Subject: Gripper for our small-parts cells

Hello,

We run robot cells that load and deburr small turned parts in nine plants, and we repair them ourselves. Grit and coolant mist wear out the grippers we have now. Please design an air-driven parallel gripper with two fingers and a dust cover. We would take 3,000 a year.

It handles parts of up to 0.3 kg. At 0.5 MPa each finger should press with 25 N closing and 40 N opening, as rings are held from inside. Each finger travels 3 mm, at up to 150 full cycles a minute, and must return to within 0.02 mm. Our air varies from 0.1 to 0.7 MPa, and the halls from -10 to 60 °C.

There is room for 65 mm across the fingers' travel, 95 mm of length and 28 mm of thickness, without fittings. The arms are small, so please stay below 180 g.

The arm plate has two M4 screws at opposite corners of a 22 x 15 mm rectangle, a 17 mm spigot 1.5 mm long, and two 3 mm pins 24 mm apart. Some brackets use two M4 screws 24 mm apart on a broad side, 28 mm from the rear, or two 14.5 mm apart on a narrow side, 22 mm from the rear. Our jaws fit fingers 5 mm thick and 8 mm wide, with M3 threads 4 and 11 mm from the tip and a gap of 14.9 mm closed. Keep the last 16 mm of each finger free. We use M5 fittings with 4 mm studs and 4 mm round switches.

Our fitters should change the cover with the gripper on the arm, and other worn parts at the bench, with hand tools. We are aiming at 150 euros each.

We understand that you have moulding, presswork, machining, grinding, printing and sheet-metal shops, with outside suppliers for castings, forgings, heat treatment, coatings and standard parts.

Regards,
Maintenance purchasing

The designer's answer:

**1. Opening sets the cylinder size**

Holding 0.3 kg takes 2.9 N. Two jaws at 25 N with friction of 0.15 hold 7.5 N, so at 0.5 MPa closing is the easy case. The 40 N opening force decides the bore.

- A 16 mm bore has 201 mm² and gives 100 N at 0.5 MPa. The rod side has 152 mm² and gives 76 N. So air behind the piston opens the fingers.
- A 12 mm bore with the same levers gives 113 × 0.5 / 2 × 1.04 = 29 N a finger, which is too little.
- A 20 mm bore adds 56% to every load without need.

The strength case is 0.7 MPa: 141 N of thrust, and 73 N at each finger at mid stroke (75 N at the ends), taken at the outer jaw screw.

**2. One piston and two bell cranks**

The piston runs lengthwise, and its rod rocks two levers that push the fingers apart.

- *Wedge on the rod.* At 45° and friction of 0.12 it passes on (100 − 9.5) / 2 × 0.79 = 36 N, with 9.5 N estimated for the seals. A slimmer wedge recovers the force but needs a longer stroke.
- *Two pistons across the body.* They need a second bore and a pinion to tie them together, which works against the price.

Levers turn on 3 mm shafts, so friction acts on a small radius. The inner arm is 11.45 mm, from the rod's centre to the finger's mid position, and the outer arm is 11 mm. The ratio is 1.04 at mid stroke and slightly higher at the ends. Play of 0.03 mm in each fork, eye and socket takes 0.03 + 0.04 + 0.03 = 0.1 mm of a finger's travel, as the eye's play acts on both arms. A drive for 3 mm would leave 2.9 mm, so the levers swing for 3.1 mm. That takes ±8.1° of lever and 3.26 mm of piston.

The inner arms are forked and halved in thickness, so both lap over one 3 mm roller in the slotted rod. Both levers are the same piece, one turned over. The outer arm ends in a ball in the finger's socket, level with the guide's balls, so the drive does not tip the finger.

**3. Fingers that roll**

The grip acts up to 23 mm ahead of the guide's centreline. A plain slide as long as our 17.8 mm finger base would react on an arm of about 12 mm. Its friction would take 2 × 0.12 × 23 / 12 = 46% of the grip force, and 43 N would fall to 29 N. Bought miniature rails would roll as well, but each gripper would need a rail and two carriages, with the fingers still to be made and bolted on.

We make one channel with ground races. Each finger runs between two rows of four 3 mm balls. Over a 3 mm stroke the balls roll only 1.5 mm, so they need no return path.

- End ball, at the stroke's end: 75 N × 23 mm = 1.73 N·m; 1,730 × 5.85 / 152 = 67 N along the bore, or 94 N through its 45° contact. We estimate 2,200 MPa. Bearing steel of 58 HRC bears 4,200 MPa at rest; 420 stainless, at about 52 to 55 HRC, bears less. Its limit and the rolling life at 150 cycles a minute must be worked out before release.
- Play: balls are picked 0.002 mm over the space between the races.
- Guide length: 44 mm. With the finger open and its row at the outer stopper, the last ball still has 21.7 − 21.25 = 0.45 mm of race.

**4. Lever and finger strength**

Both are hardened 420 stainless, for wear and coolant.

- Lever: the stem is 3.1 mm thick at its root, and 75 × 6.2 / 2.9 = 160 MPa.
- Finger: the section is the customer's 5 x 8 mm, cut to 4 x 7 mm where the cover grips. There 75 × 17.8 / 18.7 gives about 71 MPa.

Neither sum counts the notches, at the stem's 0.45 mm fillet and in the groove's corners. Both have yet to be set against the fatigue strength of moulded 420.

**5. Cylinder and body**

The piston runs directly in the hard-anodised bore of a 6061 aluminium body, which saves a liner. Die casting would need a costly tool for 3,000 a year, and pores would spoil the bore.

- Sliding O-rings are squeezed only 13%, so that 0.1 MPa should move them. The still cap gasket gets 17%.
- The piston stops on the rear cap when closed and on a urethane bumper when open.
- A circlip holds the cap. It starts 1.6 mm deep, which leaves the 1.5 mm spigot its room.

**6. Air and switches**

Both M5 ports are on one narrow face. The rear one lies beside the cap, so a lengthwise drilling, closed by a pressed ball, and a slanted hole lead its air to the bore ahead of the cap. The 1.6 mm holes are ample: the stroke and the hollow rod take 655 + 604 mm³, which in 0.2 s is 3.1 m/s, against the 6 to 10 m/s usual in air mains.

A magnet ring on the piston works switches in two 4.3 mm grooves, with 2 mm of wall to the bore. Switches, leads, hoses and throttles belong to the cell. Nothing electrical passes through the gripper.

**7. A cover that follows the fingers**

A flat rubber front would be stretched 5 mm over the 15.9 mm between the fingers. At a modulus of 2 MPa, a strip as wide as a finger alone pulls 4 N, more than the margin that opening has. So a sunk fold surrounds each finger and unrolls instead. Collars and lip snap into grooves, without screws. The material is chloroprene, 0.85 mm thick.

**8. How each piece is made at 3,000 a year**

- Body: milled from flat bar, bores burnished, hard anodised.
- Rear cap: turned and anodised.
- Piston with rod: turned 303 stainless, slotted, rod ground.
- Levers and fingers, 6,000 of each: metal injection moulded, so that only working faces are ground. Milling every outline would cost more at this number.
- Lever shafts: turned, hardened, ground.
- Guide: milled, hardened, ground. A notch between the two fingers' races lets the wheel run out.
- Ball cages, 12,000: moulded PA6, with pockets that snap over the balls.
- Ball stoppers, 12,000: stamped 304 stainless.
- Cover: moulded over a core and stripped off.
- Bought: O-rings, circlip, balls, roller, dowels, spring pins, screws, magnet ring, bumper and check valves.

**9. Assembly and service**

1. Press in the plug ball and fit the rod seal. Push in the complete piston from the rear.
2. Slide the lever forks over the roller, fit the shafts and lock them with set screws. Press in the dowels.
3. Build the guide aside with fingers, filled cages and stoppers. A spring pin under each finger keeps it in.
4. Set the guide on its dowels and the lever balls, and fit four M2.5 bolts.
5. Fit cap, gasket and circlip, then pull on the cover.

Before any repair, take out the part, shut off the air after the booster and vent both check valves by hand, as they trap air in the cylinder. With the jaws off, the cover pulls off on the arm. The guide comes away as one unit after four bolts. The piston seal takes longer: guide, shafts and levers come out first, then cap and piston.

**10. Check against the brief**

| Target | Verdict |
|---|---|
| 65 x 95 x 28 mm | Met: 56 x 83.5 x 25 |
| 180 g | To be weighed: about 150 g estimated, over our own aim of 130 g. That leaves 30 g for the two check valves, which must be weighed with it |
| 25 N closing | To be tested: 39 N without friction, about 31 N estimated with it |
| 40 N opening | To be tested: 52 N without friction, about 43 N with it, less about 2.5 N for the cover at full opening. The margin is thin, 0.5 N on an estimate: friction must be measured, and the bore enlarged if it is higher |
| 0.3 kg | At 0.5 MPa, to be tested with the closing force. Missed at 0.1 MPa when gripping from outside: even without losses two jaws at 7.9 N hold 2 × 7.9 × 0.15 = 2.4 N, against 2.9 N. Missed from inside too, near full opening: 10.5 N less 2.5 N for the cover leaves 8 N a jaw, which again holds 2.4 N. At 0.3 MPa, with friction as at 0.5 MPa and the cover's pull taken off, each jaw keeps 24 − 8 − 2.5 = 13.5 N and two hold 4 N, so a booster in the cell's supply must keep the air between 0.3 and 0.7 MPa. Its ratio, its use at -10 to 60 °C and the grip on a moving arm are to be checked |
| 3 mm travel, 14.9 mm gap closed | To be tested: the levers drive each finger 3.1 mm, and play takes about 0.1 mm, half of it at each end. That leaves 3.1 − 0.1 = 3.0 mm of travel and a gap of 14.8 + 2 × 0.05 = 14.9 mm |
| 150 cycles a minute | To be tested: needs 16.3 mm/s of piston speed, rated 20 |
| Return within 0.02 mm | To be tested: the drive's play of 0.1 mm is five times this, so it must be taken up to the same side each time, or the fits must be closer |
| 0.1 to 0.7 MPa, -10 to 60 °C | To be tested, above all a cold start at 0.1 MPa, where thrust is 20 N opening and 15 N closing |
| Grit and coolant mist | To be tested, with the life of the folds |
| Arm plate, brackets, jaws, fittings, switches | Met in size: holes and threads lie as asked, ports are 6.6 mm deep for 4 mm studs, and grooves 4.3 mm for 4 mm switches. Whether the magnet works a switch at each end of 3.26 mm is to be tested. The spigot centres only on the last 0.5 mm of its length, so the pins do most of the locating |
| 16 mm of free finger | Met: 19.2 |
| Repair with hand tools | Met for cover, guide unit, levers, shafts and seals. The roller is pressed into the rod, so a worn one means a new piston |
| 150 euros | Not costed, which must be done before release, and the two check valves come on top. Served by one piston, no liner, balls without return, and moulded levers and fingers |

Trade-offs and open points:

- The grip is lost with the air, so the cell must hold the pressure if a drop matters. As a falling part can hit a fitter, each port must get a pilot-operated check valve, with a hand vent for repairs; the pair adds to the weight on the arm. This is missed so far: valves that suit the M5 ports and together stay within the 30 g left have to be chosen, and their pilot lines laid out. How long they hold a part on about 1 cm³ of trapped air must be tested.
- Balls are matched to their races, so a worn finger means a new guide unit.
- Jaws that grip 20 mm further out raise the ball load by 43 / 23, to 1.9 times. We have yet to ask the buyer how far the jaws reach.

The model below has neither booster nor check valves. Both hold up its release, as a part can fall without them.

design.py (build123d, millimetres) builds the pieces and their assembly, and ends with product, the parts list, where each made piece names the folder of its shop programs. Its other words: bodies: what moves as one, the first standing still; joins: how the copies of a body hold; joints: a tree, each at 0 in the pose drawn; flexible: thin and springy; stops: copies that meet at the end of a range; loops: pins that close a linkage; order: each copy with the way it comes from, and how far; show: about six seconds of the product at work; stands: false if it is held, hung or bolted down; mounted: what a wall, door or bench holds; along: threaded on before the wire is fixed; bends: pressed aside as the other moves; part_of: the larger machine; yearly: how many are made in a year; spec: the ratings, loads, sizes and flows of such a product; drives: what moves each axis; tools: tool points with their payload.

FILE: design.py
"""Double-acting parallel air gripper, bore 16, with ball guide and dust cover.

X is the finger travel, Y runs along the bore from the rear face, Z is the thickness.
Round pieces are built along their own Z.
"""
from math import asin, cos, degrees, hypot, pi, radians, sin, tan

from build123d import *


PITCH = {2: 0.4, 2.5: 0.45, 3: 0.5, 4: 0.7, 5: 0.8}
TAP_DRILL = {2: 1.6, 2.5: 2.05, 3: 2.5, 4: 3.4, 5: 4.2}
EDGE = 0.25  # broken edges
LEAD_IN = 0.3
DOWEL_PRESS, PIN_PRESS, PLUG_PRESS = 0.02, 0.02, 0.03  # interference of dowels, cross pin and plug
REAM_SPARE = 0.5  # blind reamed holes are drilled this much deeper
SLIP = 0.03  # play of the dowels in the guide
RUN = 0.03  # play of running fits, off the shaft; the grip takes it up to one side

# Body
BODY_W, BODY_T, SHOULDER_Y, SHOULDER_R = 34, 23.6, 39, 0.8
FLANGE_W, NECK_Y = 54.5, 40.5
NECK_W, NECK_T, NECK_R, RIB_Y = 52.5, 21.6, 1.5, 42.3  # groove for the cover's lip
RIB_W, RIB_T, HEAD_Y = 53.8, 22.8, 43.3  # rib that keeps the lip on
HEAD_W, HEAD_T, FACE_Y = 30, 14, 51.6  # head that carries levers and guide
PAD_W, PAD_T, PAD_R, PAD_ANGLE, CORNER_R = 11, 21, 1.8, 60, 1  # its wider middle, under the guide bolts
POCKET_W, POCKET_T, POCKET_R, POCKET_Y = 18, 11.8, 3.5, 29.5  # room for rod end and forks
WING_X, WING_W, WING_T, WING_R = 20.25, 9.5, 19, 2.5  # pockets in the flange
SLOT_T, SLOT_Y = 4.2, 41.5  # lever slot
WELL_W, WELL_Y = 29.4, 31  # the slot's middle runs on down to lighten the body

# Mounting faces: ISO metric threads, dowels 3 H9, recess 17 H9 for a spigot up to 1.5 long
MOUNT_M, MOUNT_DEPTH, SIDE_DEPTH = 4, 8, 4.5
REAR_HOLES = [(-11, 7.5), (11, -7.5)]  # x, z
THROUGH_HOLES = [(-12, 28), (12, 28)]  # x, y
SIDE_HOLES = [(22, 7.25), (22, -7.25)]  # y, z
LOCATOR_D, LOCATOR_X, LOCATOR_DEPTH, LOCATOR_SLOT = 3, 12, 3, 4
RECESS_D, RECESS_DEPTH = 17, 1.6  # clear depth, down to the circlip

# Grooves for 4 mm round cylinder switches
SENSOR_X, SENSOR_Z, SENSOR_D = 7, 9.9, 4.3
SENSOR_DEPTH = 33  # the undercut ends in the drill's point, just short of the mouth's end
MOUTH_W, MOUTH_DEPTH, MOUTH_R, MOUTH_END = 3.2, 3.9, 1.55, 36.5

# Levers and fingers
GAP_CLOSED, TRAVEL, OPENED = 14.9, 3, 0.5  # each finger's travel, and how much of it is used as drawn
FINGER_T, FINGER_W, TIP_Y, TIP_R = 5, 8, 83.5, 0.8
JAW_M, JAW_HOLES = 3, (4, 11)  # from the tip
PIVOT_X = (GAP_CLOSED + FINGER_T + TRAVEL) / 2  # also the lever's inner arm
PIVOT_Y, OUTER_ARM = 45.5, 11
SHAFT_D, SHAFT_L = 3, 13.5
LEVER_T, HUB_R, FORK_W, FORK_PAST = 4, 3.2, 6, 1.5
FORK_ROOT, FORK_LAND = 0.05, 0.4  # the cross pin slides about 0.1 on the fork's ground flanks
LAP_X, LAP_GAP = 8.8, 0.1  # the forks are halved and lap over each other
STUB_W, STUB_L, STEM_D, STEM_TIP_D, STEM_R, SOCKET_D, SOCKET_PAST = 4, 4.8, 3.1, 2.1, 0.45, 3.5, 2.2
LOST = 0.1  # play in fork, eye and socket takes this much of a finger's travel, so the levers swing for it too
SWING = degrees(asin((TRAVEL + LOST) / 2 / OUTER_ARM))
STROKE = 2 * PIVOT_X * tan(radians(SWING))

BALL_Y = PIVOT_Y + OUTER_ARM
FINGER_L = TIP_Y - BALL_Y
BALL_D, BALL_Z, BALLS, BALL_PITCH = 3, 4.45, 4, 3.9
PRELOAD = 0.002  # each finger's balls are picked from ISO 3290 gauges, 0.001 apart, to be this much over its races
RACE_R = 1.6  # gothic arch: two arcs of 0.53 ball diameters, which the ball meets at 45 degrees
ARC_SHIFT = RACE_R - BALL_D / 2  # from a ball's centre to the centre of each arc
RELIEF_W, RELIEF_REACH = 0.8, 1.6  # grinding relief and grease groove in each apex
RACE_MOUTH_D = BALL_D + 2 * LEAD_IN  # a cone leads the balls into each end of a race
CAGE_L, CAGE_H, CAGE_T, CAGE_HOLE = 16, 4.4, 0.7, 3.1
CAGE_RIB_W, CAGE_RIB_T = 2, 1.3  # in this rib the round pockets close to 0.95 ball diameters, so the balls snap in
CAGE_SPLIT = 5  # each pocket has lips above in one half and below in the other; the halves meet at this angle
CAGE_HOLES = [(k - (BALLS - 1) / 2) * BALL_PITCH for k in range(BALLS)]
BASE_L, BASE_X, BASE_H, ROOT_R = 17.8, 1.5, 5.2, 2  # finger base, longer on the outer side
GUIDE_L = 44
RUN_OUT_L, RUN_OUT_R = 9, 1.2  # a notch between the two fingers' races, where the wheel runs out
GUIDE_T, GUIDE_H, FLOOR_H, WINDOW_D = 14.4, 7.1, 2, 6
WINDOWS = (-PIVOT_X, 0, PIVOT_X)  # two for the levers, one to lighten the floor
CHANNEL_T = 4 * BALL_Z - FINGER_W
CHANNEL_R = 0.75
KEEPER_D, KEEPER_L, KEEPER_WALL, KEEPER_SLIT = 1.5, 4, 0.3, 0.15  # spring pin ISO 8752; it keeps a finger in the guide
KEEPER_X, KEEPER_IN, OVERRUN = 5.2, 0.85, 0.4  # it stands in a slot under the finger, clear of its ends over the stroke
KEEPER_SLOT_L, KEEPER_SLOT_W, KEEPER_SLOT_DEPTH = TRAVEL + KEEPER_D + 2 * OVERRUN, 2, 1.1
BOLT_M, BOLT_L, BOLT_DEPTH, BOLT_X, BOLT_Z = 2.5, 12, 6, 4.2, 8.25
BOLT_CLEAR_D = 2.7  # ISO 273 fine
BOLTS = [(sx * BOLT_X, sz * BOLT_Z) for sx in (1, -1) for sz in (1, -1)]
DOWEL_D, DOWEL_L, DOWEL_DEPTH = 2.5, 6, 3.5
DOWEL_SLOT, DOWEL_SLOT_DEPTH = 2.9, 3  # the guide's second dowel hole is a slot, as hardening moves it
DOWELS = [(0, BOLT_Z), (0, -BOLT_Z)]
SET_M, SET_L, SET_Z = 2.5, 3, 4.5
SET_SCREWS = [(PIVOT_X, SET_Z), (-PIVOT_X, -SET_Z)]
STOPPER_T, STOPPER_H, STOPPER_R = 0.61, 3.8, 0.4
LEDGE_H, LEDGE_PLAY = 0.4, 0.1  # ledges on the base's ends keep the stoppers from turning into the races
STOPPER_M, STOPPER_SCREW_L, STOPPER_DEPTH, STOPPER_HOLE = 2, 3, 3, 2.2

# Cylinder
BORE, ROD_D = 16, 8
ROD_PLAY = 0.07  # the rod is ground h6; the hole's anodising takes up 0.025, which leaves 0.04 to 0.075
CLIP_GROOVE_D, CLIP_GROOVE_W, CLIP_T = 17.8, 1.1, 1  # DIN 472, 17 x 1
RECESS_OVER = 0.035  # recess and circlip groove are cut this much over size, as the anodising closes them by 0.025
RECESS_CUT_D, CLIP_CUT_D = RECESS_D + RECESS_OVER, CLIP_GROOVE_D + RECESS_OVER
CLIP_Y = RECESS_DEPTH  # the groove's flank that carries the air's thrust
CLIP_BACK, CLIP_LUG_R, CLIP_EYE_D, CLIP_EYE_R, CLIP_EYE_ANGLE, CLIP_TURN = 2.1, 1.9, 1.7, 6.9, 29, 61
CORD, GLAND_W, GLAND_H = 1.5, 2, 1.25  # O-ring grooves; the cap gasket is squeezed 17%
RAMP_ANGLE, RAMP_R = 20, 1  # ISO 3601-2 lead-ins for the cap gasket, at the recess's mouth and behind the circlip groove
MOUTH_RAMP_Y = LEAD_IN / tan(radians(RAMP_ANGLE))
CLIP_RAMP_Y = CLIP_Y + CLIP_GROOVE_W + (CLIP_GROOVE_D - RECESS_D) / 2 / tan(radians(RAMP_ANGLE))
SLIDING_GLAND_H = 1.3  # piston and rod seals of 60 Shore A are squeezed 13%, so that 0.1 MPa moves them
PISTON_GLAND_D, ROD_GLAND_D = BORE - 2 * SLIDING_GLAND_H, ROD_D - ROD_PLAY + 2 * SLIDING_GLAND_H
CAP_END_Y, SEAT_ANGLE = 9, 30  # the cap's cone seat also leads the piston seal in
CAP_FLOAT = 0.25  # the cap goes in this much further while the circlip is fitted; air and piston then keep it on the circlip
SEAT_L = (RECESS_CUT_D - BORE) / 2 / tan(radians(SEAT_ANGLE))
CAP_Y = CLIP_Y + CLIP_T
CAP_D, CAP_L = RECESS_D - 0.1, CAP_END_Y - CAP_Y
CAP_NOSE_D = BORE - 2 * CAP_FLOAT * tan(radians(SEAT_ANGLE))
CAP_GLAND_Z = 1.8
PISTON_D, BOSS_D, BOSS_L, LAND = 15.9, 8, 1.5, 1.1
MAGNET_D, MAGNET_BORE, MAGNET_L, MAGNET_SLIT = 15, 10, 2.5, 0.4  # air passes round the magnet
BUMPER_D, BUMPER_BORE, BUMPER_L = 12, 7.4, 2
HOLLOW_D, HOLLOW_DEPTH = 6.2, 20  # lightens the rod
WAIST_D, WAIST_Z = 4, 21  # so does a waist ahead of its ground length, with slopes that pass the seal
WAIST_END = 31.5  # the rod's slot runs out on the front slope, so that its floor passes within the seal's bore
PIN_D, PIN_L, ROD_PAST, ROD_SLOT_BELOW = 3, 7.8, 3.2, 4
NOSE_L = 0.9  # leads the rod into its seal
GLAND_Z = BOSS_L + LAND
MAGNET_Z = GLAND_Z + GLAND_W + LAND
BUMPER_Z = MAGNET_Z + MAGNET_L + LAND
PIN_Z = PIVOT_Y - STROKE / 2 - CAP_END_Y
PISTON_L = PIN_Z + ROD_PAST
WAIST_SLOPE_L = (ROD_D - ROD_PLAY - WAIST_D) / 2 / tan(radians(SEAT_ANGLE))
BORE_END_Y = CAP_END_Y + BUMPER_Z + BUMPER_L + STROKE
ROD_GLAND_Y = 25.3

# Air ways: M5 x 0.8 ports for push-in fittings
PORT_M, PORT_DEPTH, PORT_FLOOR = 5, 5.2, 6.6  # for studs up to 4 long
OPEN_PORT, CLOSE_PORT = (7.5, -6.5), (19, 6.5)  # y, z on the far narrow face
PLUG_X, PLUG_Z, PLUG_D, PLUG_SINK_D, PLUG_DEPTH = -12, OPEN_PORT[1], 3, 4, 3
PASSAGE_D, PASSAGE_DEPTH = 1.8, 15
ORIFICE_D, ORIFICE_Z, ORIFICE_DEPTH = 1.6, 5.6, 12.5
SLANT_Y, SLANT_ANGLE = 10, 55  # from the bore to the passage, drilled through the recess
SLANT_L = (hypot(PLUG_X, PLUG_Z) - BORE / 2) / sin(radians(SLANT_ANGLE))
TO_PLUG = Vector(PLUG_X, 0, PLUG_Z).normalized()
SLANT_AT = TO_PLUG * (BORE / 2) + Vector(0, SLANT_Y, 0)
SLANT_WAY = TO_PLUG * sin(radians(SLANT_ANGLE)) + Vector(0, cos(radians(SLANT_ANGLE)), 0)
MPA, MPA_MOST = 0.5, 0.7

# Dust cover, chloroprene of 45 Shore A
WALL = 0.85
LIP_W, LIP_T, LIP_R, SKIN_Y = 54.8, 23.9, 0.8, 41.5
COVER_W, COVER_T, COVER_R = 56, 25, 1.4
FRONT_W, FRONT_T, FRONT_WAIST = 54.8, 22.6, 0.7
CORNER_Y, CREST_X, CREST_Y, DIP_X, DIP_Y, WAVE_R = 63.3, 14, 64.3, 10.5, 63, 6
FOLD_W, FOLD_T, FOLD_CORNER_R = 12, 13, 3  # a sunk fold runs all round each collar, centred on mid stroke
FOLD_Y, FOLD_R, SLEEVE_GAP = 60.3, 0.6, 0.3  # its inner wall is a sleeve that rises to the collar, clear of the finger
CREASES = [(6.1, 62.4), (22.5, 62.2)]  # x and floor of the creases across the front, on both sides of each finger
CREASE_W, CREASE_L, CREASE_R = 1.1, 18, 0.5  # they end short of the plain broad sides
COLLAR_Y, COLLAR_L, COLLAR_R = 61.8, 1.2, 1
COLLAR_SINK, COLLAR_PLAY = 0.5, 0.1  # each collar lies in a groove round its finger
LIP_GRIP, COLLAR_GRIP = 0.3, 0.25  # lip and collars are stretched by this much a side

AXIS_Z = COVER_T / 2


def across(y):
    """The plane across the bore at y, facing the fingers."""
    return Plane(origin=(0, y, 0), x_dir=(1, 0, 0), z_dir=(0, 1, 0))


def facing(way, points):
    """Places for holes that enter a face with that normal."""
    return Locations(*[Plane(origin=p, z_dir=way).location for p in points])


def drill_depth(m, depth):
    """Full-size depth of the tap drill under a blind thread."""
    return depth + 2 * PITCH[m]


def sunk(d, depth):
    """A hole with a chamfered mouth."""
    CounterSinkHole(d / 2, d / 2 + EDGE, depth, counter_sink_angle=90)


def drill_point(d):
    Cone(d / 2, 0, 0.3 * d, align=(Align.CENTER, Align.CENTER, Align.MIN), mode=Mode.SUBTRACT)


def tapped(m, depth):
    """A blind thread over its tap drill."""
    sunk(m, depth)
    Hole(TAP_DRILL[m] / 2, drill_depth(m, depth))


def padded_corners(length, width):
    """Corners (x, y, radius) of head and guide: a bar with a wider middle for bolts and dowels."""
    run = (PAD_T - width) / 2 / tan(radians(PAD_ANGLE))
    quarter = [(length / 2, width / 2, CORNER_R), (PAD_W / 2 + run, width / 2, PAD_R), (PAD_W / 2, PAD_T / 2, PAD_R)]
    half = quarter + [(-x, y, r) for x, y, r in reversed(quarter)]
    return half + [(-x, -y, r) for x, y, r in half]


def padded(length, width):
    with BuildSketch() as outline:
        Polygon(*[(x, y) for x, y, r in padded_corners(length, width)], align=None)
        fillet(outline.vertices().sort_by(Axis.X)[2:-2], PAD_R)
        ends = outline.vertices().group_by(Axis.X)
        fillet(ends[0] + ends[-1], CORNER_R)
    return outline.sketch


def races(y, stock=0):
    """Section of both ball tracks, each two gothic arches with their reliefs."""
    with BuildSketch() as track:
        Circle(BALL_D)
        for centre in PolarLocations(ARC_SHIFT, 4, 45):
            with Locations(centre):
                Circle(RACE_R - stock, mode=Mode.INTERSECT)
        Rectangle(RELIEF_W, 2 * RELIEF_REACH)
    with BuildSketch(Plane.YZ) as section:
        with Locations((y, BALL_Z), (y, -BALL_Z)):
            add(track.sketch)
    return section.sketch


def race_mouths(x, y, length):
    """Lead-in cones at both ends of two races, whose middle lies at x, y."""
    with BuildPart() as mouths:
        for end in (1, -1):
            with facing((-end, 0, 0), [(x + end * length / 2, y, z) for z in (BALL_Z, -BALL_Z)]):
                Cone(RACE_MOUTH_D / 2, 0, RACE_MOUTH_D / 2, align=(Align.CENTER, Align.CENTER, Align.MIN))
    return mouths.part


def turned(*corners):
    """Half section of a round piece, from (diameter, z) corners."""
    with BuildSketch(Plane.XZ) as section:
        Polygon(*[(d / 2, z) for d, z in corners], align=None)
    return section.sketch


def make_body():
    with BuildPart() as body:
        # T section
        with BuildSketch() as tee:
            Rectangle(BODY_W, SHOULDER_Y, align=(Align.CENTER, Align.MIN))
            with Locations((0, SHOULDER_Y)):
                Rectangle(FLANGE_W, NECK_Y - SHOULDER_Y, align=(Align.CENTER, Align.MIN))
            fillet(tee.vertices().group_by(Axis.Y)[1].sort_by(Axis.X)[1:3], SHOULDER_R)
        extrude(amount=BODY_T / 2, both=True)
        rims = body.edges().group_by(Axis.Z)
        chamfer((rims[0] + rims[-1]).filter_by_position(Axis.Y, 0, NECK_Y - EDGE) + rims[1].group_by(Axis.Y)[0], EDGE)

        # Cover groove, rib and head
        with BuildSketch(across(NECK_Y)):
            RectangleRounded(NECK_W, NECK_T, NECK_R)
        extrude(amount=RIB_Y - NECK_Y)
        with BuildSketch(across(RIB_Y)):
            RectangleRounded(RIB_W, RIB_T, NECK_R)
        extrude(amount=HEAD_Y - RIB_Y)
        extrude(across(HEAD_Y) * padded(HEAD_W, HEAD_T), FACE_Y - HEAD_Y)

        # Pockets and lever slot
        with BuildSketch(across(POCKET_Y)):
            RectangleRounded(POCKET_W, POCKET_T, POCKET_R)
        extrude(amount=FACE_Y - POCKET_Y, mode=Mode.SUBTRACT)
        with BuildSketch(across(NECK_Y)):
            with Locations((WING_X, 0), (-WING_X, 0)):
                RectangleRounded(WING_W, WING_T, WING_R)
        extrude(amount=HEAD_Y - NECK_Y, mode=Mode.SUBTRACT)
        with BuildSketch(across(SLOT_Y)):
            Rectangle(2 * WING_X, SLOT_T)
        extrude(amount=FACE_Y - SLOT_Y, mode=Mode.SUBTRACT)
        with BuildSketch(across(WELL_Y)):
            SlotOverall(WELL_W, SLOT_T)
        extrude(amount=SLOT_Y - WELL_Y, mode=Mode.SUBTRACT)

        # Recess and circlip groove with the gasket's lead-ins, bore, rod hole and its seal groove
        clip_end, gland_end = CLIP_Y + CLIP_GROOVE_W, ROD_GLAND_Y + GLAND_W
        cylinder = turned(
            (0, 0), (RECESS_CUT_D + 2 * LEAD_IN, 0), (RECESS_CUT_D, MOUTH_RAMP_Y),
            (RECESS_CUT_D, CLIP_Y), (CLIP_CUT_D, CLIP_Y), (CLIP_CUT_D, clip_end), (RECESS_CUT_D, CLIP_RAMP_Y),
            (RECESS_CUT_D, CAP_END_Y - SEAT_L), (BORE, CAP_END_Y), (BORE, BORE_END_Y),
            (ROD_D + 2 * LEAD_IN, BORE_END_Y), (ROD_D, BORE_END_Y + LEAD_IN),
            (ROD_D, ROD_GLAND_Y), (ROD_GLAND_D, ROD_GLAND_Y), (ROD_GLAND_D, gland_end), (ROD_D, gland_end),
            (ROD_D, POCKET_Y), (0, POCKET_Y))
        revolve(across(0).location * cylinder, Axis.Y, mode=Mode.SUBTRACT)
        for y in (MOUTH_RAMP_Y, CLIP_RAMP_Y):
            fillet(body.edges().filter_by(GeomType.CIRCLE).filter_by_position(Axis.Y, y - EDGE, y + EDGE), RAMP_R)

        # Sensor grooves
        with facing((0, -1, 0), [(x, 0, SENSOR_Z) for x in (SENSOR_X, -SENSOR_X)]):
            Hole(SENSOR_D / 2, SENSOR_DEPTH)
        with facing((0, 1, 0), [(x, SENSOR_DEPTH, SENSOR_Z) for x in (SENSOR_X, -SENSOR_X)]):
            drill_point(SENSOR_D)
        with BuildPart(mode=Mode.SUBTRACT) as mouths:
            with BuildSketch(Plane.XY.offset(BODY_T / 2 - MOUTH_DEPTH)):
                with Locations((SENSOR_X, 0), (-SENSOR_X, 0)):
                    SlotOverall(2 * MOUTH_END, MOUTH_W, rotation=90)
            extrude(amount=SENSOR_D)
            fillet(mouths.edges().group_by(Axis.Z)[0], MOUTH_R)

        # Mounting holes
        with facing((0, -1, 0), [(x, 0, z) for x, z in REAR_HOLES]):
            tapped(MOUNT_M, MOUNT_DEPTH)
        with facing((0, -1, 0), [(-LOCATOR_X, 0, 0)]):
            Hole(LOCATOR_D / 2, LOCATOR_DEPTH + REAM_SPARE)
        with BuildSketch(across(0)):
            with Locations((LOCATOR_X, 0)):
                SlotOverall(LOCATOR_SLOT, LOCATOR_D)
        extrude(amount=LOCATOR_DEPTH, mode=Mode.SUBTRACT)
        for side in (1, -1):
            with facing((0, 0, side), [(x, y, side * BODY_T / 2) for x, y in THROUGH_HOLES]):
                sunk(MOUNT_M, MOUNT_DEPTH)
                Hole(TAP_DRILL[MOUNT_M] / 2, BODY_T / 2)
        with facing((1, 0, 0), [(BODY_W / 2, y, z) for y, z in SIDE_HOLES]):
            tapped(MOUNT_M, SIDE_DEPTH)

        # Ports and air ways
        with facing((-1, 0, 0), [(-BODY_W / 2, *port) for port in (OPEN_PORT, CLOSE_PORT)]):
            sunk(PORT_M, PORT_DEPTH)
            Hole(TAP_DRILL[PORT_M] / 2, PORT_FLOOR)
        with facing((-1, 0, 0), [(-BODY_W / 2, CLOSE_PORT[0], ORIFICE_Z)]):
            Hole(ORIFICE_D / 2, ORIFICE_DEPTH)
        with facing((0, -1, 0), [(PLUG_X, 0, PLUG_Z)]):
            CounterSinkHole((PLUG_D - PLUG_PRESS) / 2, PLUG_SINK_D / 2, PLUG_DEPTH, counter_sink_angle=90)
            Hole(PASSAGE_D / 2, PASSAGE_DEPTH)
        with facing(-SLANT_WAY, [SLANT_AT]):
            Hole(ORIFICE_D / 2, SLANT_L)

        # Lever shafts, set screws, guide bolts and dowels
        with facing((0, 0, 1), [(x, PIVOT_Y, HEAD_T / 2) for x in (PIVOT_X, -PIVOT_X)]):
            sunk(SHAFT_D, HEAD_T)
        with facing((0, 1, 0), [(x, FACE_Y, z) for x, z in SET_SCREWS]):
            sunk(SET_M, FACE_Y - PIVOT_Y)
        with facing((0, 1, 0), [(x, FACE_Y, z) for x, z in BOLTS]):
            tapped(BOLT_M, BOLT_DEPTH)
        with facing((0, 1, 0), [(x, FACE_Y, z) for x, z in DOWELS]):
            sunk(DOWEL_D - DOWEL_PRESS, DOWEL_DEPTH + REAM_SPARE)
    return body.part


def make_rear_cap():
    gland_d, nose = RECESS_D - 2 * GLAND_H, (CAP_D - CAP_NOSE_D) / 2 / tan(radians(SEAT_ANGLE))
    with BuildPart() as cap:
        revolve(turned(
            (0, 0), (CAP_D - 2 * EDGE, 0), (CAP_D, EDGE),
            (CAP_D, CAP_GLAND_Z), (gland_d, CAP_GLAND_Z), (gland_d, CAP_GLAND_Z + GLAND_W), (CAP_D, CAP_GLAND_Z + GLAND_W),
            (CAP_D, CAP_L - nose), (CAP_NOSE_D, CAP_L), (0, CAP_L)), Axis.Z)
    return cap.part


def make_piston():
    gland_d, rod = PISTON_GLAND_D, ROD_D - ROD_PLAY
    with BuildPart() as piston:
        revolve(turned(
            (0, 0), (BOSS_D, 0), (BOSS_D, BOSS_L), (PISTON_D - 2 * EDGE, BOSS_L), (PISTON_D, BOSS_L + EDGE),
            (PISTON_D, GLAND_Z), (gland_d, GLAND_Z), (gland_d, GLAND_Z + GLAND_W), (PISTON_D, GLAND_Z + GLAND_W),
            (PISTON_D, MAGNET_Z - EDGE), (PISTON_D - 2 * EDGE, MAGNET_Z),
            (MAGNET_BORE, MAGNET_Z), (MAGNET_BORE, MAGNET_Z + MAGNET_L), (BUMPER_D, MAGNET_Z + MAGNET_L),
            (BUMPER_D, BUMPER_Z), (BUMPER_BORE, BUMPER_Z), (BUMPER_BORE, BUMPER_Z + BUMPER_L), (rod, BUMPER_Z + BUMPER_L),
            (rod, WAIST_Z), (WAIST_D, WAIST_Z + WAIST_SLOPE_L), (WAIST_D, WAIST_END - WAIST_SLOPE_L), (rod, WAIST_END),
            (rod, PISTON_L - NOSE_L), (rod - 2 * NOSE_L * tan(radians(SEAT_ANGLE)), PISTON_L), (0, PISTON_L)), Axis.Z)
        with facing((0, 0, -1), [(0, 0, 0)]):
            Hole(HOLLOW_D / 2, HOLLOW_DEPTH)
        with Locations((0, 0, PIN_Z - ROD_SLOT_BELOW)):
            Box(ROD_D, SLOT_T, ROD_SLOT_BELOW + ROD_PAST, align=(Align.CENTER, Align.CENTER, Align.MIN), mode=Mode.SUBTRACT)
        with facing((0, 1, 0), [(0, 0, PIN_Z)]):
            Hole((PIN_D - PIN_PRESS) / 2)
    return piston.part


def make_lever(stock=0):
    """The bell crank at mid stroke; stock is left for grinding in the eye, in the fork and on the ball."""
    reach = PIVOT_X + FORK_PAST
    with BuildPart() as lever:
        with BuildSketch() as outline:
            Polygon((0, -HUB_R), (HUB_R, 0), (STUB_W / 2, STUB_L), (-STUB_W / 2, STUB_L), (-FORK_W / 2, FORK_W / 2),
                    (-reach, FORK_W / 2), (-reach, -FORK_W / 2), (-LAP_X, -FORK_W / 2), align=None)
            fillet(outline.vertices().sort_by_distance((-FORK_W / 2, FORK_W / 2))[0], ROOT_R)
            fillet(outline.vertices().group_by(Axis.X)[0], CORNER_R)
            Circle(HUB_R)
            with Locations((-reach, 0)):
                SlotCenterToCenter(2 * (FORK_PAST + FORK_ROOT), PIN_D + RUN - 2 * stock, mode=Mode.SUBTRACT)
                flare, half = FORK_PAST - FORK_LAND, (PIN_D + RUN) / 2
                Polygon((0, -half - LEAD_IN), (flare, -half), (flare, half), (0, half + LEAD_IN), align=None, mode=Mode.SUBTRACT)
        extrude(amount=LEVER_T / 2, both=True)
        for side in (1, -1):
            with facing((0, 0, side), [(0, 0, side * LEVER_T / 2)]):
                sunk(SHAFT_D - 2 * stock, LEVER_T / 2)
        with Locations((-LAP_X, 0, LAP_GAP / 2)):
            Box(reach, 2 * FORK_W, LEVER_T, align=(Align.MAX, Align.CENTER, Align.MAX), mode=Mode.SUBTRACT)
        with Locations(across(STUB_L)):
            Cone(STEM_D / 2, STEM_TIP_D / 2, OUTER_ARM - STUB_L, align=(Align.CENTER, Align.CENTER, Align.MIN))
        fillet(lever.edges().filter_by(GeomType.CIRCLE).filter_by_position(Axis.Y, STUB_L - EDGE, STUB_L + EDGE), STEM_R)
        with Locations(across(OUTER_ARM)):
            Sphere((SOCKET_D - RUN) / 2 + stock)
    return lever.part


def make_lever_shaft():
    with BuildPart() as shaft:
        Cylinder((SHAFT_D - RUN) / 2, SHAFT_L)
        chamfer(shaft.edges().filter_by(GeomType.CIRCLE), LEAD_IN)
    return shaft.part


def make_guide():
    with BuildPart() as guide:
        extrude(across(0) * padded(GUIDE_L, GUIDE_T), GUIDE_H)
        with BuildSketch(Plane.YZ):
            with Locations((FLOOR_H, 0)):
                RectangleRounded(GUIDE_H, CHANNEL_T, CHANNEL_R, align=(Align.MIN, Align.CENTER))
        extrude(amount=GUIDE_L / 2, both=True, mode=Mode.SUBTRACT)
        extrude(races(BALL_Y - FACE_Y), GUIDE_L / 2, both=True, mode=Mode.SUBTRACT)
        add(race_mouths(0, BALL_Y - FACE_Y, GUIDE_L), mode=Mode.SUBTRACT)
        with BuildSketch(across(BALL_Y - FACE_Y - RACE_R)):
            RectangleRounded(RUN_OUT_L, 2 * (BALL_Z + RELIEF_REACH), RUN_OUT_R)
        extrude(amount=GUIDE_H, mode=Mode.SUBTRACT)
        with facing((0, -1, 0), [(x, 0, 0) for x in WINDOWS]):
            sunk(WINDOW_D, FLOOR_H)
        with facing((0, -1, 0), [(s * (PIVOT_X + KEEPER_X), 0, 0) for s in (1, -1)]):
            sunk(KEEPER_D, FLOOR_H)
        with facing((0, -1, 0), [(x, 0, z) for x, z in BOLTS]):
            Hole(BOLT_CLEAR_D / 2)
        with facing((0, -1, 0), [(x, 0, z) for x, z in DOWELS]):
            sunk(DOWEL_D + SLIP, GUIDE_H)
        with BuildSketch(Plane.XZ):
            with Locations(DOWELS[1]):
                SlotOverall(DOWEL_SLOT, DOWEL_D + SLIP, rotation=90)
        extrude(amount=-DOWEL_SLOT_DEPTH, mode=Mode.SUBTRACT)
    return guide.part


def finger_section(off):
    """The section of a finger's shank with round corners, grown by off."""
    with BuildSketch() as section:
        RectangleRounded(FINGER_T + 2 * off, FINGER_W + 2 * off, COLLAR_R + off)
    return section.sketch


def finger_cores(stock=0):
    """The socket for the lever's ball and the slot for the keeper pin."""
    with BuildPart() as cores:
        socket, depth = SOCKET_D - 2 * stock, BASE_H / 2 + SOCKET_PAST
        revolve(across(-BASE_H / 2).location * turned(
            (0, 0), (SOCKET_D + 2 * LEAD_IN, 0), (socket, LEAD_IN + stock), (socket, depth), (0, depth + 0.3 * SOCKET_D)), Axis.Y)
        with BuildSketch(across(-BASE_H / 2)):
            with Locations((KEEPER_X, 0)):
                SlotOverall(KEEPER_SLOT_L, KEEPER_SLOT_W)
        extrude(amount=KEEPER_SLOT_DEPTH)
    return cores.part


def finger_form(stock=0, draft=0):
    """The finger's outside; as moulded it has stock and draft."""
    with BuildPart() as form:
        with BuildSketch() as outline:
            with Locations((BASE_X, 0)):
                Rectangle(BASE_L + 2 * LEDGE_H, BASE_H)
            Rectangle(FINGER_T + 2 * stock, FINGER_L, align=(Align.CENTER, Align.MIN))
            fillet(outline.vertices().group_by(Axis.Y)[1].sort_by(Axis.X)[1:3], ROOT_R)
            fillet(outline.vertices().group_by(Axis.Y)[-1], TIP_R)
        extrude(amount=FINGER_W / 2, taper=draft)
        chamfer(form.edges().group_by(Axis.Z)[-1], EDGE)
        with BuildSketch():
            with Locations(*[(BASE_X + side * (BASE_L + STOPPER_T) / 2, 0) for side in (1, -1)]):
                Rectangle(STOPPER_T, STOPPER_H + LEDGE_PLAY)
        extrude(amount=FINGER_W / 2, taper=-draft, mode=Mode.SUBTRACT)
        mirror(about=Plane.XY)
        extrude(races(0, stock), BASE_L, both=True, mode=Mode.SUBTRACT)
        add(race_mouths(BASE_X, 0, BASE_L), mode=Mode.SUBTRACT)
        with BuildSketch(across(COLLAR_Y - COLLAR_PLAY - BALL_Y)):
            Rectangle(2 * FINGER_T, 2 * FINGER_W)
            add(finger_section(-COLLAR_SINK), mode=Mode.SUBTRACT)
        extrude(amount=COLLAR_L + 2 * COLLAR_PLAY, mode=Mode.SUBTRACT)
    return form.part


def make_finger():
    with BuildPart() as finger:
        add(finger_form())
        add(finger_cores(), mode=Mode.SUBTRACT)
        for side in (1, -1):
            with facing((side, 0, 0), [(side * FINGER_T / 2, FINGER_L - back, 0) for back in JAW_HOLES]):
                sunk(JAW_M, FINGER_T / 2)
            with facing((side, 0, 0), [(BASE_X + side * BASE_L / 2, 0, 0)]):
                tapped(STOPPER_M, STOPPER_DEPTH)
    return finger.part


def stopper_corners():
    """A plate with an ear that reaches into each race of the guide."""
    ear, h = BALL_Z + BALL_D / 2, STOPPER_H / 2
    half = [(h, ear - h), (0, ear), (-h, ear - h)]
    return half + [(-x, -y) for x, y in half]


def make_ball_stopper():
    with BuildPart() as stopper:
        with BuildSketch() as outline:
            Polygon(*stopper_corners(), align=None)
            fillet(outline.vertices(), STOPPER_R)
            Circle(STOPPER_HOLE / 2, mode=Mode.SUBTRACT)
        extrude(amount=STOPPER_T)
    return stopper.part


def cage_form():
    """A strip that runs between finger and guide, with a rib that lies in the races."""
    with BuildPart() as form:
        with BuildSketch():
            RectangleRounded(CAGE_L, CAGE_H, STOPPER_R)
        extrude(amount=CAGE_T / 2, both=True)
        Box(CAGE_L, CAGE_RIB_W, CAGE_RIB_T)
    return form.part


def half_pockets():
    """One half of each ball pocket, open below and with lips above; the other half is the same, turned over."""
    with BuildPart() as pockets:
        with Locations(*[(x, 0) for x in CAGE_HOLES]):
            Sphere(CAGE_HOLE / 2, arc_size1=0, align=(Align.CENTER, Align.CENTER, Align.MIN))
            Cylinder(CAGE_HOLE / 2, CAGE_RIB_T, align=(Align.CENTER, Align.CENTER, Align.MAX))
        split(bisect_by=Plane.ZX.rotated((-CAGE_SPLIT, 0, 0)))
    return pockets.part


def make_ball_cage():
    with BuildPart() as cage:
        add(cage_form())
        for turn in (0, 180):
            add(half_pockets(), rotation=(turn, 0, 0), mode=Mode.SUBTRACT)
    return cage.part


def round_fingers(y, off):
    """The section of both fingers at y, grown by off."""
    with BuildSketch(across(y)) as section:
        with Locations((FINGER_X, 0), (-FINGER_X, 0)):
            add(finger_section(off))
    return section.sketch.faces().sort_by(Axis.X)


def cover_folds(inset):
    """The hollows of both folds, grown by inset, with the room over their collars."""
    collar = COLLAR_Y if inset else COLLAR_Y + COLLAR_L
    with BuildPart() as folds:
        with BuildSketch(across(FOLD_Y - inset)):
            with Locations((PIVOT_X, 0), (-PIVOT_X, 0)):
                RectangleRounded(FOLD_W + 2 * inset, FOLD_T + 2 * inset, FOLD_CORNER_R + inset)
        extrude(amount=TIP_Y - FOLD_Y)
        extrude(round_fingers(FOLD_Y - inset, SLEEVE_GAP + WALL - inset), collar - FOLD_Y + inset, mode=Mode.SUBTRACT)
        fillet(folds.edges().group_by(Axis.Y)[0], FOLD_R + inset)
        if not inset:
            fillet(folds.edges().filter_by_position(Axis.Y, collar - EDGE, collar + EDGE), FOLD_R)
    return folds.part


def cover_creases(inset):
    """The hollows of the creases, grown by inset."""
    with BuildPart() as creases:
        for x, floor in CREASES:
            with BuildSketch(across(floor - inset)):
                with Locations((x, 0), (-x, 0)):
                    SlotOverall(CREASE_L + 2 * inset, CREASE_W + 2 * inset, rotation=90)
            extrude(amount=TIP_Y - floor)
        fillet(creases.edges().filter_by_position(Axis.Y, FOLD_Y, DIP_Y), CREASE_R + inset)
    return creases.part


def cover_form(inset):
    """The cover's box with its folds as one solid, inset from the outer skin."""
    w, t, front_y = FRONT_W / 2 - inset, FRONT_T / 2 - inset, DIP_Y - 2 * WALL
    with BuildPart() as form:
        with BuildSketch(across(SKIN_Y)):
            RectangleRounded(COVER_W - 2 * inset, COVER_T - 2 * inset, COVER_R - inset)
        with BuildSketch(across(CREST_Y)) as front:
            with BuildLine():
                Line((-w, -t), (w, -t))
                ThreePointArc((w, -t), (w - FRONT_WAIST, 0), (w, t))
                Line((w, t), (-w, t))
                ThreePointArc((-w, t), (FRONT_WAIST - w, 0), (-w, -t))
            make_face()
            fillet(front.vertices(), COVER_R - inset)
        loft(ruled=True)
        with BuildSketch() as plan:
            half = [(COVER_W / 2 + 1, RIB_Y if inset else NECK_Y), (COVER_W / 2 + 1, CORNER_Y - inset),
                    (CREST_X, CREST_Y - inset), (DIP_X, DIP_Y - inset)]
            Polygon(*half, *[(-x, y) for x, y in reversed(half)], align=None)
            fillet(plan.vertices().filter_by_position(Axis.X, -CREST_X, CREST_X), WAVE_R)
        extrude(amount=COVER_T, both=True, mode=Mode.INTERSECT)
        if not inset:
            fillet([e for e in form.edges() if e.center().Y > front_y and (abs(e.center().Z) > 1 or abs(e.center().X) > w - 2)], WALL)
        add(cover_folds(inset), mode=Mode.SUBTRACT)
        if not inset:
            fillet(form.edges(Select.NEW), FOLD_R)
        add(cover_creases(inset), mode=Mode.SUBTRACT)
    return form.part


def cover_room():
    """All that the cover encloses, with the openings of lip and collars."""
    with BuildPart() as room:
        add(cover_form(WALL))
        with BuildSketch(across(NECK_Y)):
            RectangleRounded(NECK_W - 2 * LIP_GRIP, NECK_T - 2 * LIP_GRIP, NECK_R)
        extrude(amount=RIB_Y - NECK_Y)
        extrude(round_fingers(BALL_Y, -COLLAR_SINK - COLLAR_GRIP), CREST_Y + WALL - BALL_Y)
    return room.part


def cover_skin():
    """The cover's outside, as a solid."""
    with BuildPart() as skin:
        add(cover_form(0))
        with BuildSketch(across(NECK_Y)):
            RectangleRounded(LIP_W, LIP_T, LIP_R)
        extrude(amount=SKIN_Y - NECK_Y)
    return skin.part


def make_dust_cover():
    with BuildPart() as cover:
        add(cover_skin())
        add(cover_room(), mode=Mode.SUBTRACT)
    return cover.part


def make_circlip():
    """Its gap lies toward +X."""
    with BuildPart() as clip:
        with BuildSketch():
            Circle(CLIP_GROOVE_D / 2)
            with Locations((CLIP_BACK / 4, 0)):
                Circle(CLIP_GROOVE_D / 2 - CLIP_BACK * 3 / 4, mode=Mode.SUBTRACT)
            rise = RECESS_D * tan(radians(CLIP_EYE_ANGLE - 4))
            Polygon((0, 0), (RECESS_D, -rise), (RECESS_D, rise), align=None, mode=Mode.SUBTRACT)
            with PolarLocations(CLIP_EYE_R, 2, -CLIP_EYE_ANGLE, 4 * CLIP_EYE_ANGLE):
                Circle(CLIP_LUG_R)
                Circle(CLIP_EYE_D / 2, mode=Mode.SUBTRACT)
        extrude(amount=CLIP_T)
    return clip.part


def make_o_ring(bore):
    with BuildPart() as ring:
        Torus((bore + CORD) / 2, CORD / 2)
    return ring.part


def make_ring(d, bore, length):
    with BuildPart() as ring:
        revolve(turned((bore, 0), (d, 0), (d, length), (bore, length)), Axis.Z)
    return ring.part


def make_magnet_ring():
    """It is slit, so that it opens over the piston's land."""
    with BuildPart() as ring:
        add(make_ring(MAGNET_D, MAGNET_BORE, MAGNET_L))
        Box(MAGNET_D, MAGNET_SLIT, MAGNET_L, align=(Align.MIN, Align.CENTER, Align.MIN), mode=Mode.SUBTRACT)
    return ring.part


def make_ball(d):
    with BuildPart() as ball:
        Sphere(d / 2)
    return ball.part


def make_dowel():
    with BuildPart() as pin:
        Cylinder(DOWEL_D / 2, DOWEL_L, align=(Align.CENTER, Align.CENTER, Align.MIN))
        chamfer(pin.edges().filter_by(GeomType.CIRCLE), EDGE)
    return pin.part


def make_keeper_pin():
    """ISO 8752, as it sits in its hole."""
    with BuildPart() as pin:
        Cylinder(KEEPER_D / 2, KEEPER_L, align=(Align.CENTER, Align.CENTER, Align.MAX))
        chamfer(pin.edges().filter_by(GeomType.CIRCLE), KEEPER_WALL / 2)
        Hole(KEEPER_D / 2 - KEEPER_WALL)
        Box(KEEPER_SLIT, KEEPER_D, KEEPER_L, align=(Align.CENTER, Align.MIN, Align.MAX), mode=Mode.SUBTRACT)
    return pin.part


def make_cross_pin():
    """Its rounded ends lie within the rod, so that they pass the rod seal."""
    with BuildPart() as pin:
        Cylinder(PIN_D / 2, PIN_L)
        Sphere(PIN_L / 2, mode=Mode.INTERSECT)
    return pin.part


def make_socket_screw(m, length, key, head_d=0):
    """ISO 4762, or ISO 4026 without a head."""
    with BuildPart() as screw:
        Cylinder(m / 2, length, align=(Align.CENTER, Align.CENTER, Align.MAX))
        chamfer(screw.edges().sort_by(Axis.Z)[0], LEAD_IN)
        if head_d:
            Cylinder(head_d / 2, m, align=(Align.CENTER, Align.CENTER, Align.MIN))
            chamfer(screw.edges().sort_by(Axis.Z)[-1], EDGE)
        with BuildSketch(screw.faces().sort_by(Axis.Z)[-1]):
            RegularPolygon(key / 2, 6, major_radius=False)
        extrude(amount=-m / 2, mode=Mode.SUBTRACT)
    return screw.part


def make_pan_screw(m, length):
    """ISO 7045."""
    with BuildPart() as screw:
        Cylinder(m / 2, length, align=(Align.CENTER, Align.CENTER, Align.MAX))
        chamfer(screw.edges().sort_by(Axis.Z)[0], EDGE)
        Cylinder(m, 0.8 * m, align=(Align.CENTER, Align.CENTER, Align.MIN))
        fillet(screw.edges().sort_by(Axis.Z)[-1], 0.4 * m)
        with BuildSketch(screw.faces().sort_by(Axis.Z)[-1]):
            Rectangle(m, m / 4)
            Rectangle(m / 4, m)
        extrude(amount=-m / 2, mode=Mode.SUBTRACT)
    return screw.part


FINGER_X = (GAP_CLOSED + FINGER_T) / 2 + OPENED
LEVER_TURN = degrees(asin((PIVOT_X - FINGER_X) / OUTER_ARM))
PIN_Y = PIVOT_Y - PIVOT_X * tan(radians(LEVER_TURN))
PISTON_Y = PIN_Y - PIN_Z
CLOSED = CAP_END_Y - PISTON_Y
OPEN = CLOSED + STROKE
FINGER_IN, FINGER_OUT = -OPENED - LOST / 2, TRAVEL - OPENED + LOST / 2  # as driven without play
ROW_X = BASE_X + (PIVOT_X + FINGER_X) / 2  # the balls roll half as far as the finger
ROW_MID, ROW_ROOM = (PIVOT_X - FINGER_X) / 2, BASE_L - CAGE_L
SIDES = {"right": 1, "left": -1}
ROWS = [(side, level, s, z) for side, s in SIDES.items() for level, z in (("upper", BALL_Z), ("lower", -BALL_Z))]
ALONG_Y = (-90, 0, 0)


def at(x=0, y=0, z=0):
    """A point of the product, from the middle of the rear face."""
    return (x, y, AXIS_Z + z)

if __name__ == "__main__":
    lever, shaft, finger, stopper = make_lever(), make_lever_shaft(), make_finger(), make_ball_stopper()
    ball, cage, dowel, keeper = make_ball(BALL_D + PRELOAD), make_ball_cage(), make_dowel(), make_keeper_pin()
    bolt, set_screw = make_socket_screw(BOLT_M, BOLT_L, key=2, head_d=4.5), make_socket_screw(SET_M, SET_L, key=1.3)
    stopper_screw = make_pan_screw(STOPPER_M, STOPPER_SCREW_L)
    base_ends = [Plane(at(s * (FINGER_X + BASE_X + end * BASE_L / 2), BALL_Y), x_dir=(0, 1, 0), z_dir=(s * end, 0, 0)).location
                 for s in SIDES.values() for end in (-1, 1)]
    assembly = Compound(children=[
        Location(at()) * make_body(),  # Body-1
        Location(at(PLUG_X, PLUG_DEPTH - PLUG_D / 2, PLUG_Z)) * make_ball(PLUG_D),  # Passage plug-1
        Location(at(y=CAP_Y), ALONG_Y) * make_rear_cap(),  # Rear cap-1
        Location(at(y=CAP_Y + CAP_GLAND_Z + GLAND_W / 2), ALONG_Y) * make_o_ring(RECESS_D - 2 * GLAND_H),  # Cap gasket-1
        Location(at(y=CLIP_Y), (-90, 0, CLIP_TURN)) * make_circlip(),  # Circlip-1
        Location(at(y=ROD_GLAND_Y + GLAND_W / 2), ALONG_Y) * make_o_ring(ROD_D),  # Rod seal-1
        Location(at(y=PISTON_Y), ALONG_Y) * make_piston(),  # Piston-1
        Location(at(y=PISTON_Y + GLAND_Z + GLAND_W / 2), ALONG_Y) * make_o_ring(BORE - 2 * CORD),  # Piston seal-1
        Location(at(y=PISTON_Y + MAGNET_Z), ALONG_Y) * make_magnet_ring(),  # Magnet ring-1
        Location(at(y=PISTON_Y + BUMPER_Z), ALONG_Y) * make_ring(BUMPER_D, BUMPER_BORE, BUMPER_L),  # Bumper-1
        Location(at(y=PIN_Y)) * make_cross_pin(),  # Cross pin-1
        *[Location(at(s * PIVOT_X, PIVOT_Y), (0, 90 - 90 * s, LEVER_TURN)) * lever for s in SIDES.values()],  # Lever
        *[Location(at(s * PIVOT_X, PIVOT_Y)) * shaft for s in SIDES.values()],  # Lever shaft
        *[Location(at(x, PIVOT_Y + (SHAFT_D - RUN) / 2 + SET_L, z), ALONG_Y) * set_screw for x, z in SET_SCREWS],  # Set screw
        *[Location(at(x, FACE_Y - DOWEL_DEPTH, z), ALONG_Y) * dowel for x, z in DOWELS],  # Dowel
        Location(at(y=FACE_Y)) * make_guide(),  # Guide-1
        *[Location(at(x, FACE_Y + GUIDE_H, z), ALONG_Y) * bolt for x, z in BOLTS],  # Guide bolt
        *[Location(at(s * FINGER_X, BALL_Y), (0, 90 - 90 * s, 0)) * finger for s in SIDES.values()],  # Finger
        *[Location(at(s * ROW_X, BALL_Y, z)) * cage for side, level, s, z in ROWS],  # Ball cage
        *[Location(at(s * ROW_X + x, BALL_Y, z)) * ball for side, level, s, z in ROWS for x in CAGE_HOLES],  # Ball
        *[end * stopper for end in base_ends],  # Ball stopper
        *[end * Location((0, 0, STOPPER_T)) * stopper_screw for end in base_ends],  # Stopper screw
        *[Location(at(s * (PIVOT_X + KEEPER_X), BALL_Y - BASE_H / 2 + KEEPER_IN), ALONG_Y) * keeper for s in SIDES.values()],  # Keeper pin
        Location(at()) * make_dust_cover(),  # Dust cover-1
    ])


def put(way, travel, *copies):
    return {"put": list(copies), "from": way, "travel": travel}


def balls_of(row):
    return [f"Ball-{(row - 1) * BALLS + k + 1}" for k in range(BALLS)]


def finger_steps(n, s):
    """A finger goes into the guide from its end, then its two filled cages and the outer stopper; the keeper pin shuts it in."""
    inner, outer = rows = 2 * n - 1, 2 * n
    return [
        {"group": f"finger {n}", "steps": [{"put": [f"Finger-{n}"]}, put([-s, 0, 0], 10, f"Ball stopper-{inner}"),
                                           put([-s, 0, 0], 10, f"Stopper screw-{inner}")]},
        put([s, 0, 0], 30, f"@finger {n}"),
        *[{"group": f"row {k}", "steps": [{"put": [f"Ball cage-{k}"]}, put(ABOVE, 5, *balls_of(k))]} for k in rows],
        *[put([s, 0, 0], 25, f"@row {k}") for k in rows],
        put([s, 0, 0], 15, f"Ball stopper-{outer}"),
        put([s, 0, 0], 15, f"Stopper screw-{outer}"),
        put(REAR, 10, f"Keeper pin-{n}")]


REAR, FRONT, ABOVE = [0, -1, 0], [0, 1, 0], [0, 0, 1]
PAIRS = [(n, side, s) for n, (side, s) in enumerate(SIDES.items(), 1)]
PISTON_AREA = pi * BORE ** 2 / 4
MOST_GRIP = MPA_MOST * PISTON_AREA / 2 * PIVOT_X / OUTER_ARM
HARD_STAINLESS = "stainless steel 420"

# Supply: the host's air varies from 0.1 to 0.7 MPa; a booster, still to be settled, must keep it between 0.3 and 0.7 MPa.
# The host's 5/2 valve feeds two M5 ports, each through a check valve still to be chosen; the rear one opens, the front one closes.
# There is no electric rail: switches for the two grooves, their leads and the stop circuit belong to the host.
product = {
    "name": "Parallel air gripper with dust cover, bore 16",
    "yearly": 3000,
    "pieces": {
        "Body": {"folder": "body", "material": "aluminium 6061-T6", "finish": "aluminium"},
        "Rear cap": {"folder": "rear_cap", "material": "aluminium 6061-T6", "finish": "aluminium"},
        "Piston": {"folder": "piston", "material": "stainless steel 303", "finish": "stainless steel"},
        "Lever": {"folder": "lever", "material": HARD_STAINLESS, "finish": "stainless steel"},
        "Lever shaft": {"folder": "lever_shaft", "material": HARD_STAINLESS, "finish": "stainless steel"},
        "Guide": {"folder": "guide", "material": HARD_STAINLESS, "finish": "stainless steel"},
        "Finger": {"folder": "finger", "material": HARD_STAINLESS, "finish": "stainless steel"},
        "Ball stopper": {"folder": "ball_stopper", "material": "stainless steel 304", "finish": "stainless steel"},
        "Ball cage": {"folder": "ball_cage", "material": "PA6", "finish": "white plastic"},
        "Dust cover": {"folder": "dust_cover", "material": "rubber CR", "finish": "black rubber"},
        "Passage plug": {"bought": f"BALL {PLUG_D}"},
        "Cap gasket": {"bought": f"ORING {RECESS_D - 2 * GLAND_H}x{CORD}", "material": "rubber NBR"},
        "Piston seal": {"bought": f"ORING {BORE - 2 * CORD:g}x{CORD}", "material": "rubber NBR"},
        "Rod seal": {"bought": f"ORING {ROD_D}x{CORD}", "material": "rubber NBR"},
        "Circlip": {"bought": "internal circlip DIN 472 17x1, nickel plated", "material": "spring steel", "finish": "nickel", "flexible": True},
        "Magnet ring": {"bought": f"split rubber-bonded magnet ring {MAGNET_D} x {MAGNET_BORE} x {MAGNET_L}", "material": "rubber NBR",
                        "finish": "black rubber", "grams": 0.9},
        "Bumper": {"bought": f"urethane bumper ring {BUMPER_D} x {BUMPER_BORE} x {BUMPER_L}", "material": "TPU", "finish": "#d8c070 plastic"},
        "Cross pin": {"bought": f"needle roller {PIN_D} x {PIN_L}, round ends, hardened", "material": "bearing steel 100Cr6", "finish": "steel"},
        "Set screw": {"bought": f"ISO4026 M{SET_M}x{SET_L}"},
        "Dowel": {"bought": f"ISO2338 {DOWEL_D}x{DOWEL_L}", "material": "stainless steel 303", "finish": "stainless steel"},
        "Guide bolt": {"bought": f"ISO4762 M{BOLT_M}x{BOLT_L}"},
        "Keeper pin": {"bought": f"spring pin ISO 8752 {KEEPER_D}x{KEEPER_L}", "material": "stainless spring steel 301", "finish": "stainless steel"},
        "Ball": {"bought": f"BALL {BALL_D}"},
        "Stopper screw": {"bought": f"ISO7045 M{STOPPER_M}x{STOPPER_SCREW_L}", "material": "stainless steel 304", "finish": "stainless steel"},
    },
    "bodies": {
        "body": ["Body-1"],
        "piston": ["Piston-1", "Piston seal-1", "Magnet ring-1", "Bumper-1", "Cross pin-1"],
        **{f"{side} lever": [f"Lever-{n}"] for n, side, s in PAIRS},
        **{f"{side} finger": [f"Finger-{n}", *[f"{piece}-{k}" for piece in ("Ball stopper", "Stopper screw") for k in (2 * n - 1, 2 * n)]]
           for n, side, s in PAIRS},
        **{f"{side} {level} balls": [f"Ball cage-{k}", *balls_of(k)] for k, (side, level, s, z) in enumerate(ROWS, 1)},
    },
    "joins": [["Passage plug-1", "Body-1", "press"], ["Cross pin-1", "Piston-1", "press"],
              ["Dowel-1", "Body-1", "press"], ["Dowel-2", "Body-1", "press"],
              ["Keeper pin-1", "Guide-1", "press"], ["Keeper pin-2", "Guide-1", "press"],
              *[[ball, f"Ball cage-{k + 1}", "snap"] for k in range(len(ROWS)) for ball in balls_of(k + 1)],
              ["Circlip-1", "Body-1", "snap"],  # closed with pliers, it springs out into its groove
              ["Magnet ring-1", "Piston-1", "snap"]],  # opened at its slit, it closes in its groove
    "joints": [
        {"name": "piston", "type": "slide", "on": "body", "moves": "piston", "at": at(y=PISTON_Y + GLAND_Z), "axis": FRONT, "range": [CLOSED, OPEN]},
        *[{"name": f"{side} lever", "type": "hinge", "on": "body", "moves": f"{side} lever", "at": at(s * PIVOT_X, PIVOT_Y),
           "axis": [0, 0, -s], "range": [LEVER_TURN - SWING, LEVER_TURN + SWING]} for n, side, s in PAIRS],
        *[{"name": f"{side} finger", "type": "slide", "on": "body", "moves": f"{side} finger", "at": at(s * FINGER_X, BALL_Y),
           "axis": [s, 0, 0], "range": [FINGER_IN, FINGER_OUT]} for n, side, s in PAIRS],
        *[{"name": f"{side} {level} balls", "type": "slide", "on": f"{side} finger", "moves": f"{side} {level} balls",
           "at": at(s * ROW_X, BALL_Y, z), "axis": [-s, 0, 0], "range": [ROW_MID - ROW_ROOM / 2, ROW_MID + ROW_ROOM / 2]} for side, level, s, z in ROWS],
    ],
    "loops": [
        *[{"between": [f"{side} lever", "piston"], "type": "slot", "at": at(y=PIN_Y), "axis": ABOVE,
           "along": [s * cos(radians(LEVER_TURN)), sin(radians(LEVER_TURN)), 0]} for n, side, s in PAIRS],
        *[{"between": [f"{side} finger", f"{side} lever"], "type": "slot", "axis": ABOVE, "along": FRONT,
           "at": at(s * FINGER_X, PIVOT_Y + OUTER_ARM * cos(radians(LEVER_TURN)))} for n, side, s in PAIRS],
    ],
    "stops": [{"joint": "piston", "at": CLOSED, "between": ["Piston-1", "Rear cap-1"]},
              {"joint": "piston", "at": OPEN, "between": ["Bumper-1", "Body-1"]}],
    "bends": [["Dust cover-1", "Finger-1"], ["Dust cover-1", "Finger-2"]],
    # The ratings are those of opening, at 0.5 and 0.7 MPa; closing, on the rod side, gives three quarters of them
    "drives": [{"joint": "piston", "by": ["Body-1", "Piston-1"], "rated": int(MPA * PISTON_AREA), "peak": int(MPA_MOST * PISTON_AREA),
                "speed": 20, "brake": False}],
    "tools": [{"on": "Finger-1", "at": at(FINGER_X - FINGER_T / 2, TIP_Y - JAW_HOLES[0]), "payload_kg": 0.3}],
    "order": [
        {"put": ["Body-1"]},
        put(REAR, 10, "Passage plug-1"),
        put(REAR, 35, "Rod seal-1"),
        {"group": "piston", "steps": [{"put": ["Piston-1"]}, put(ABOVE, 15, "Cross pin-1"), put(FRONT, 40, "Magnet ring-1"),
                                      put(FRONT, 35, "Bumper-1"), put(REAR, 10, "Piston seal-1")]},
        put(REAR, 55, "@piston"),
        *[{"put": [f"Lever-{n}"], "path": [[s * 3.5 * cos(radians(LEVER_TURN)), 3.5 * sin(radians(LEVER_TURN)), 0], [0, 20, 0]]} for n, side, s in PAIRS],
        put(ABOVE, 25, "Lever shaft-1", "Lever shaft-2"),
        put(FRONT, 15, "Set screw-1", "Set screw-2"),
        put(FRONT, 15, "Dowel-1", "Dowel-2"),
        {"group": "guide", "steps": [{"put": ["Guide-1"]}, *[step for n, side, s in PAIRS for step in finger_steps(n, s)]]},
        put(FRONT, 20, "@guide"),
        put(FRONT, 40, *[f"Guide bolt-{k + 1}" for k in range(len(BOLTS))]),
        {"group": "cap", "steps": [{"put": ["Rear cap-1"]}, put(FRONT, 10, "Cap gasket-1")]},
        put(REAR, 15, "@cap"),
        put(REAR, 10, "Circlip-1"),
        put(FRONT, 50, "Dust cover-1"),
    ],
    "show": [{"move": {"piston": stroke, **{f"{side} {level} balls": travel / 2 for side, level, s, z in ROWS}}, "seconds": 1.2}
             for stroke, travel in 2 * [(OPEN, FINGER_OUT), (CLOSED, FINGER_IN)] + [(0, 0)]],
    "stands": False,
    "mounted": ["Body-1"],
    "part_of": "robot arm",
    "spec": {
        "size": [COVER_W, TIP_Y, COVER_T],
        "grams": 130,
        "mates": [["Body-1", "M5"], ["Body-1", "M4"], ["Finger-1", "M3"], ["Finger-2", "M3"]],
        "work": [{"drive": "piston", "by": "fluid", "out": f"{side} finger", "travel": TRAVEL, "newtons": 40,
                  "rated": int(MPA * PISTON_AREA / 2)} for side in SIDES],  # both fingers share the thrust, so each is given half
        "loads": [{"in": "Body-1", "bar": 10 * MPA_MOST},
                  *[{"on": f"Finger-{n}", "newtons": round(MOST_GRIP), "way": [-s, 0, 0], "at": at(s * (FINGER_X + FINGER_T / 2), TIP_Y - JAW_HOLES[0])}
                    for n, side, s in PAIRS]],
        "flows": [{"of": "air", "bar": 10 * MPA_MOST, "in": at(1 - BODY_W / 2, *OPEN_PORT), "out": at(0, CAP_END_Y + 1, BORE / 2 - 1)},
                  {"of": "air", "bar": 10 * MPA_MOST, "in": at(1 - BODY_W / 2, *CLOSE_PORT), "out": at(0, BORE_END_Y - 1, BORE / 2 - 1)}],
    },
}
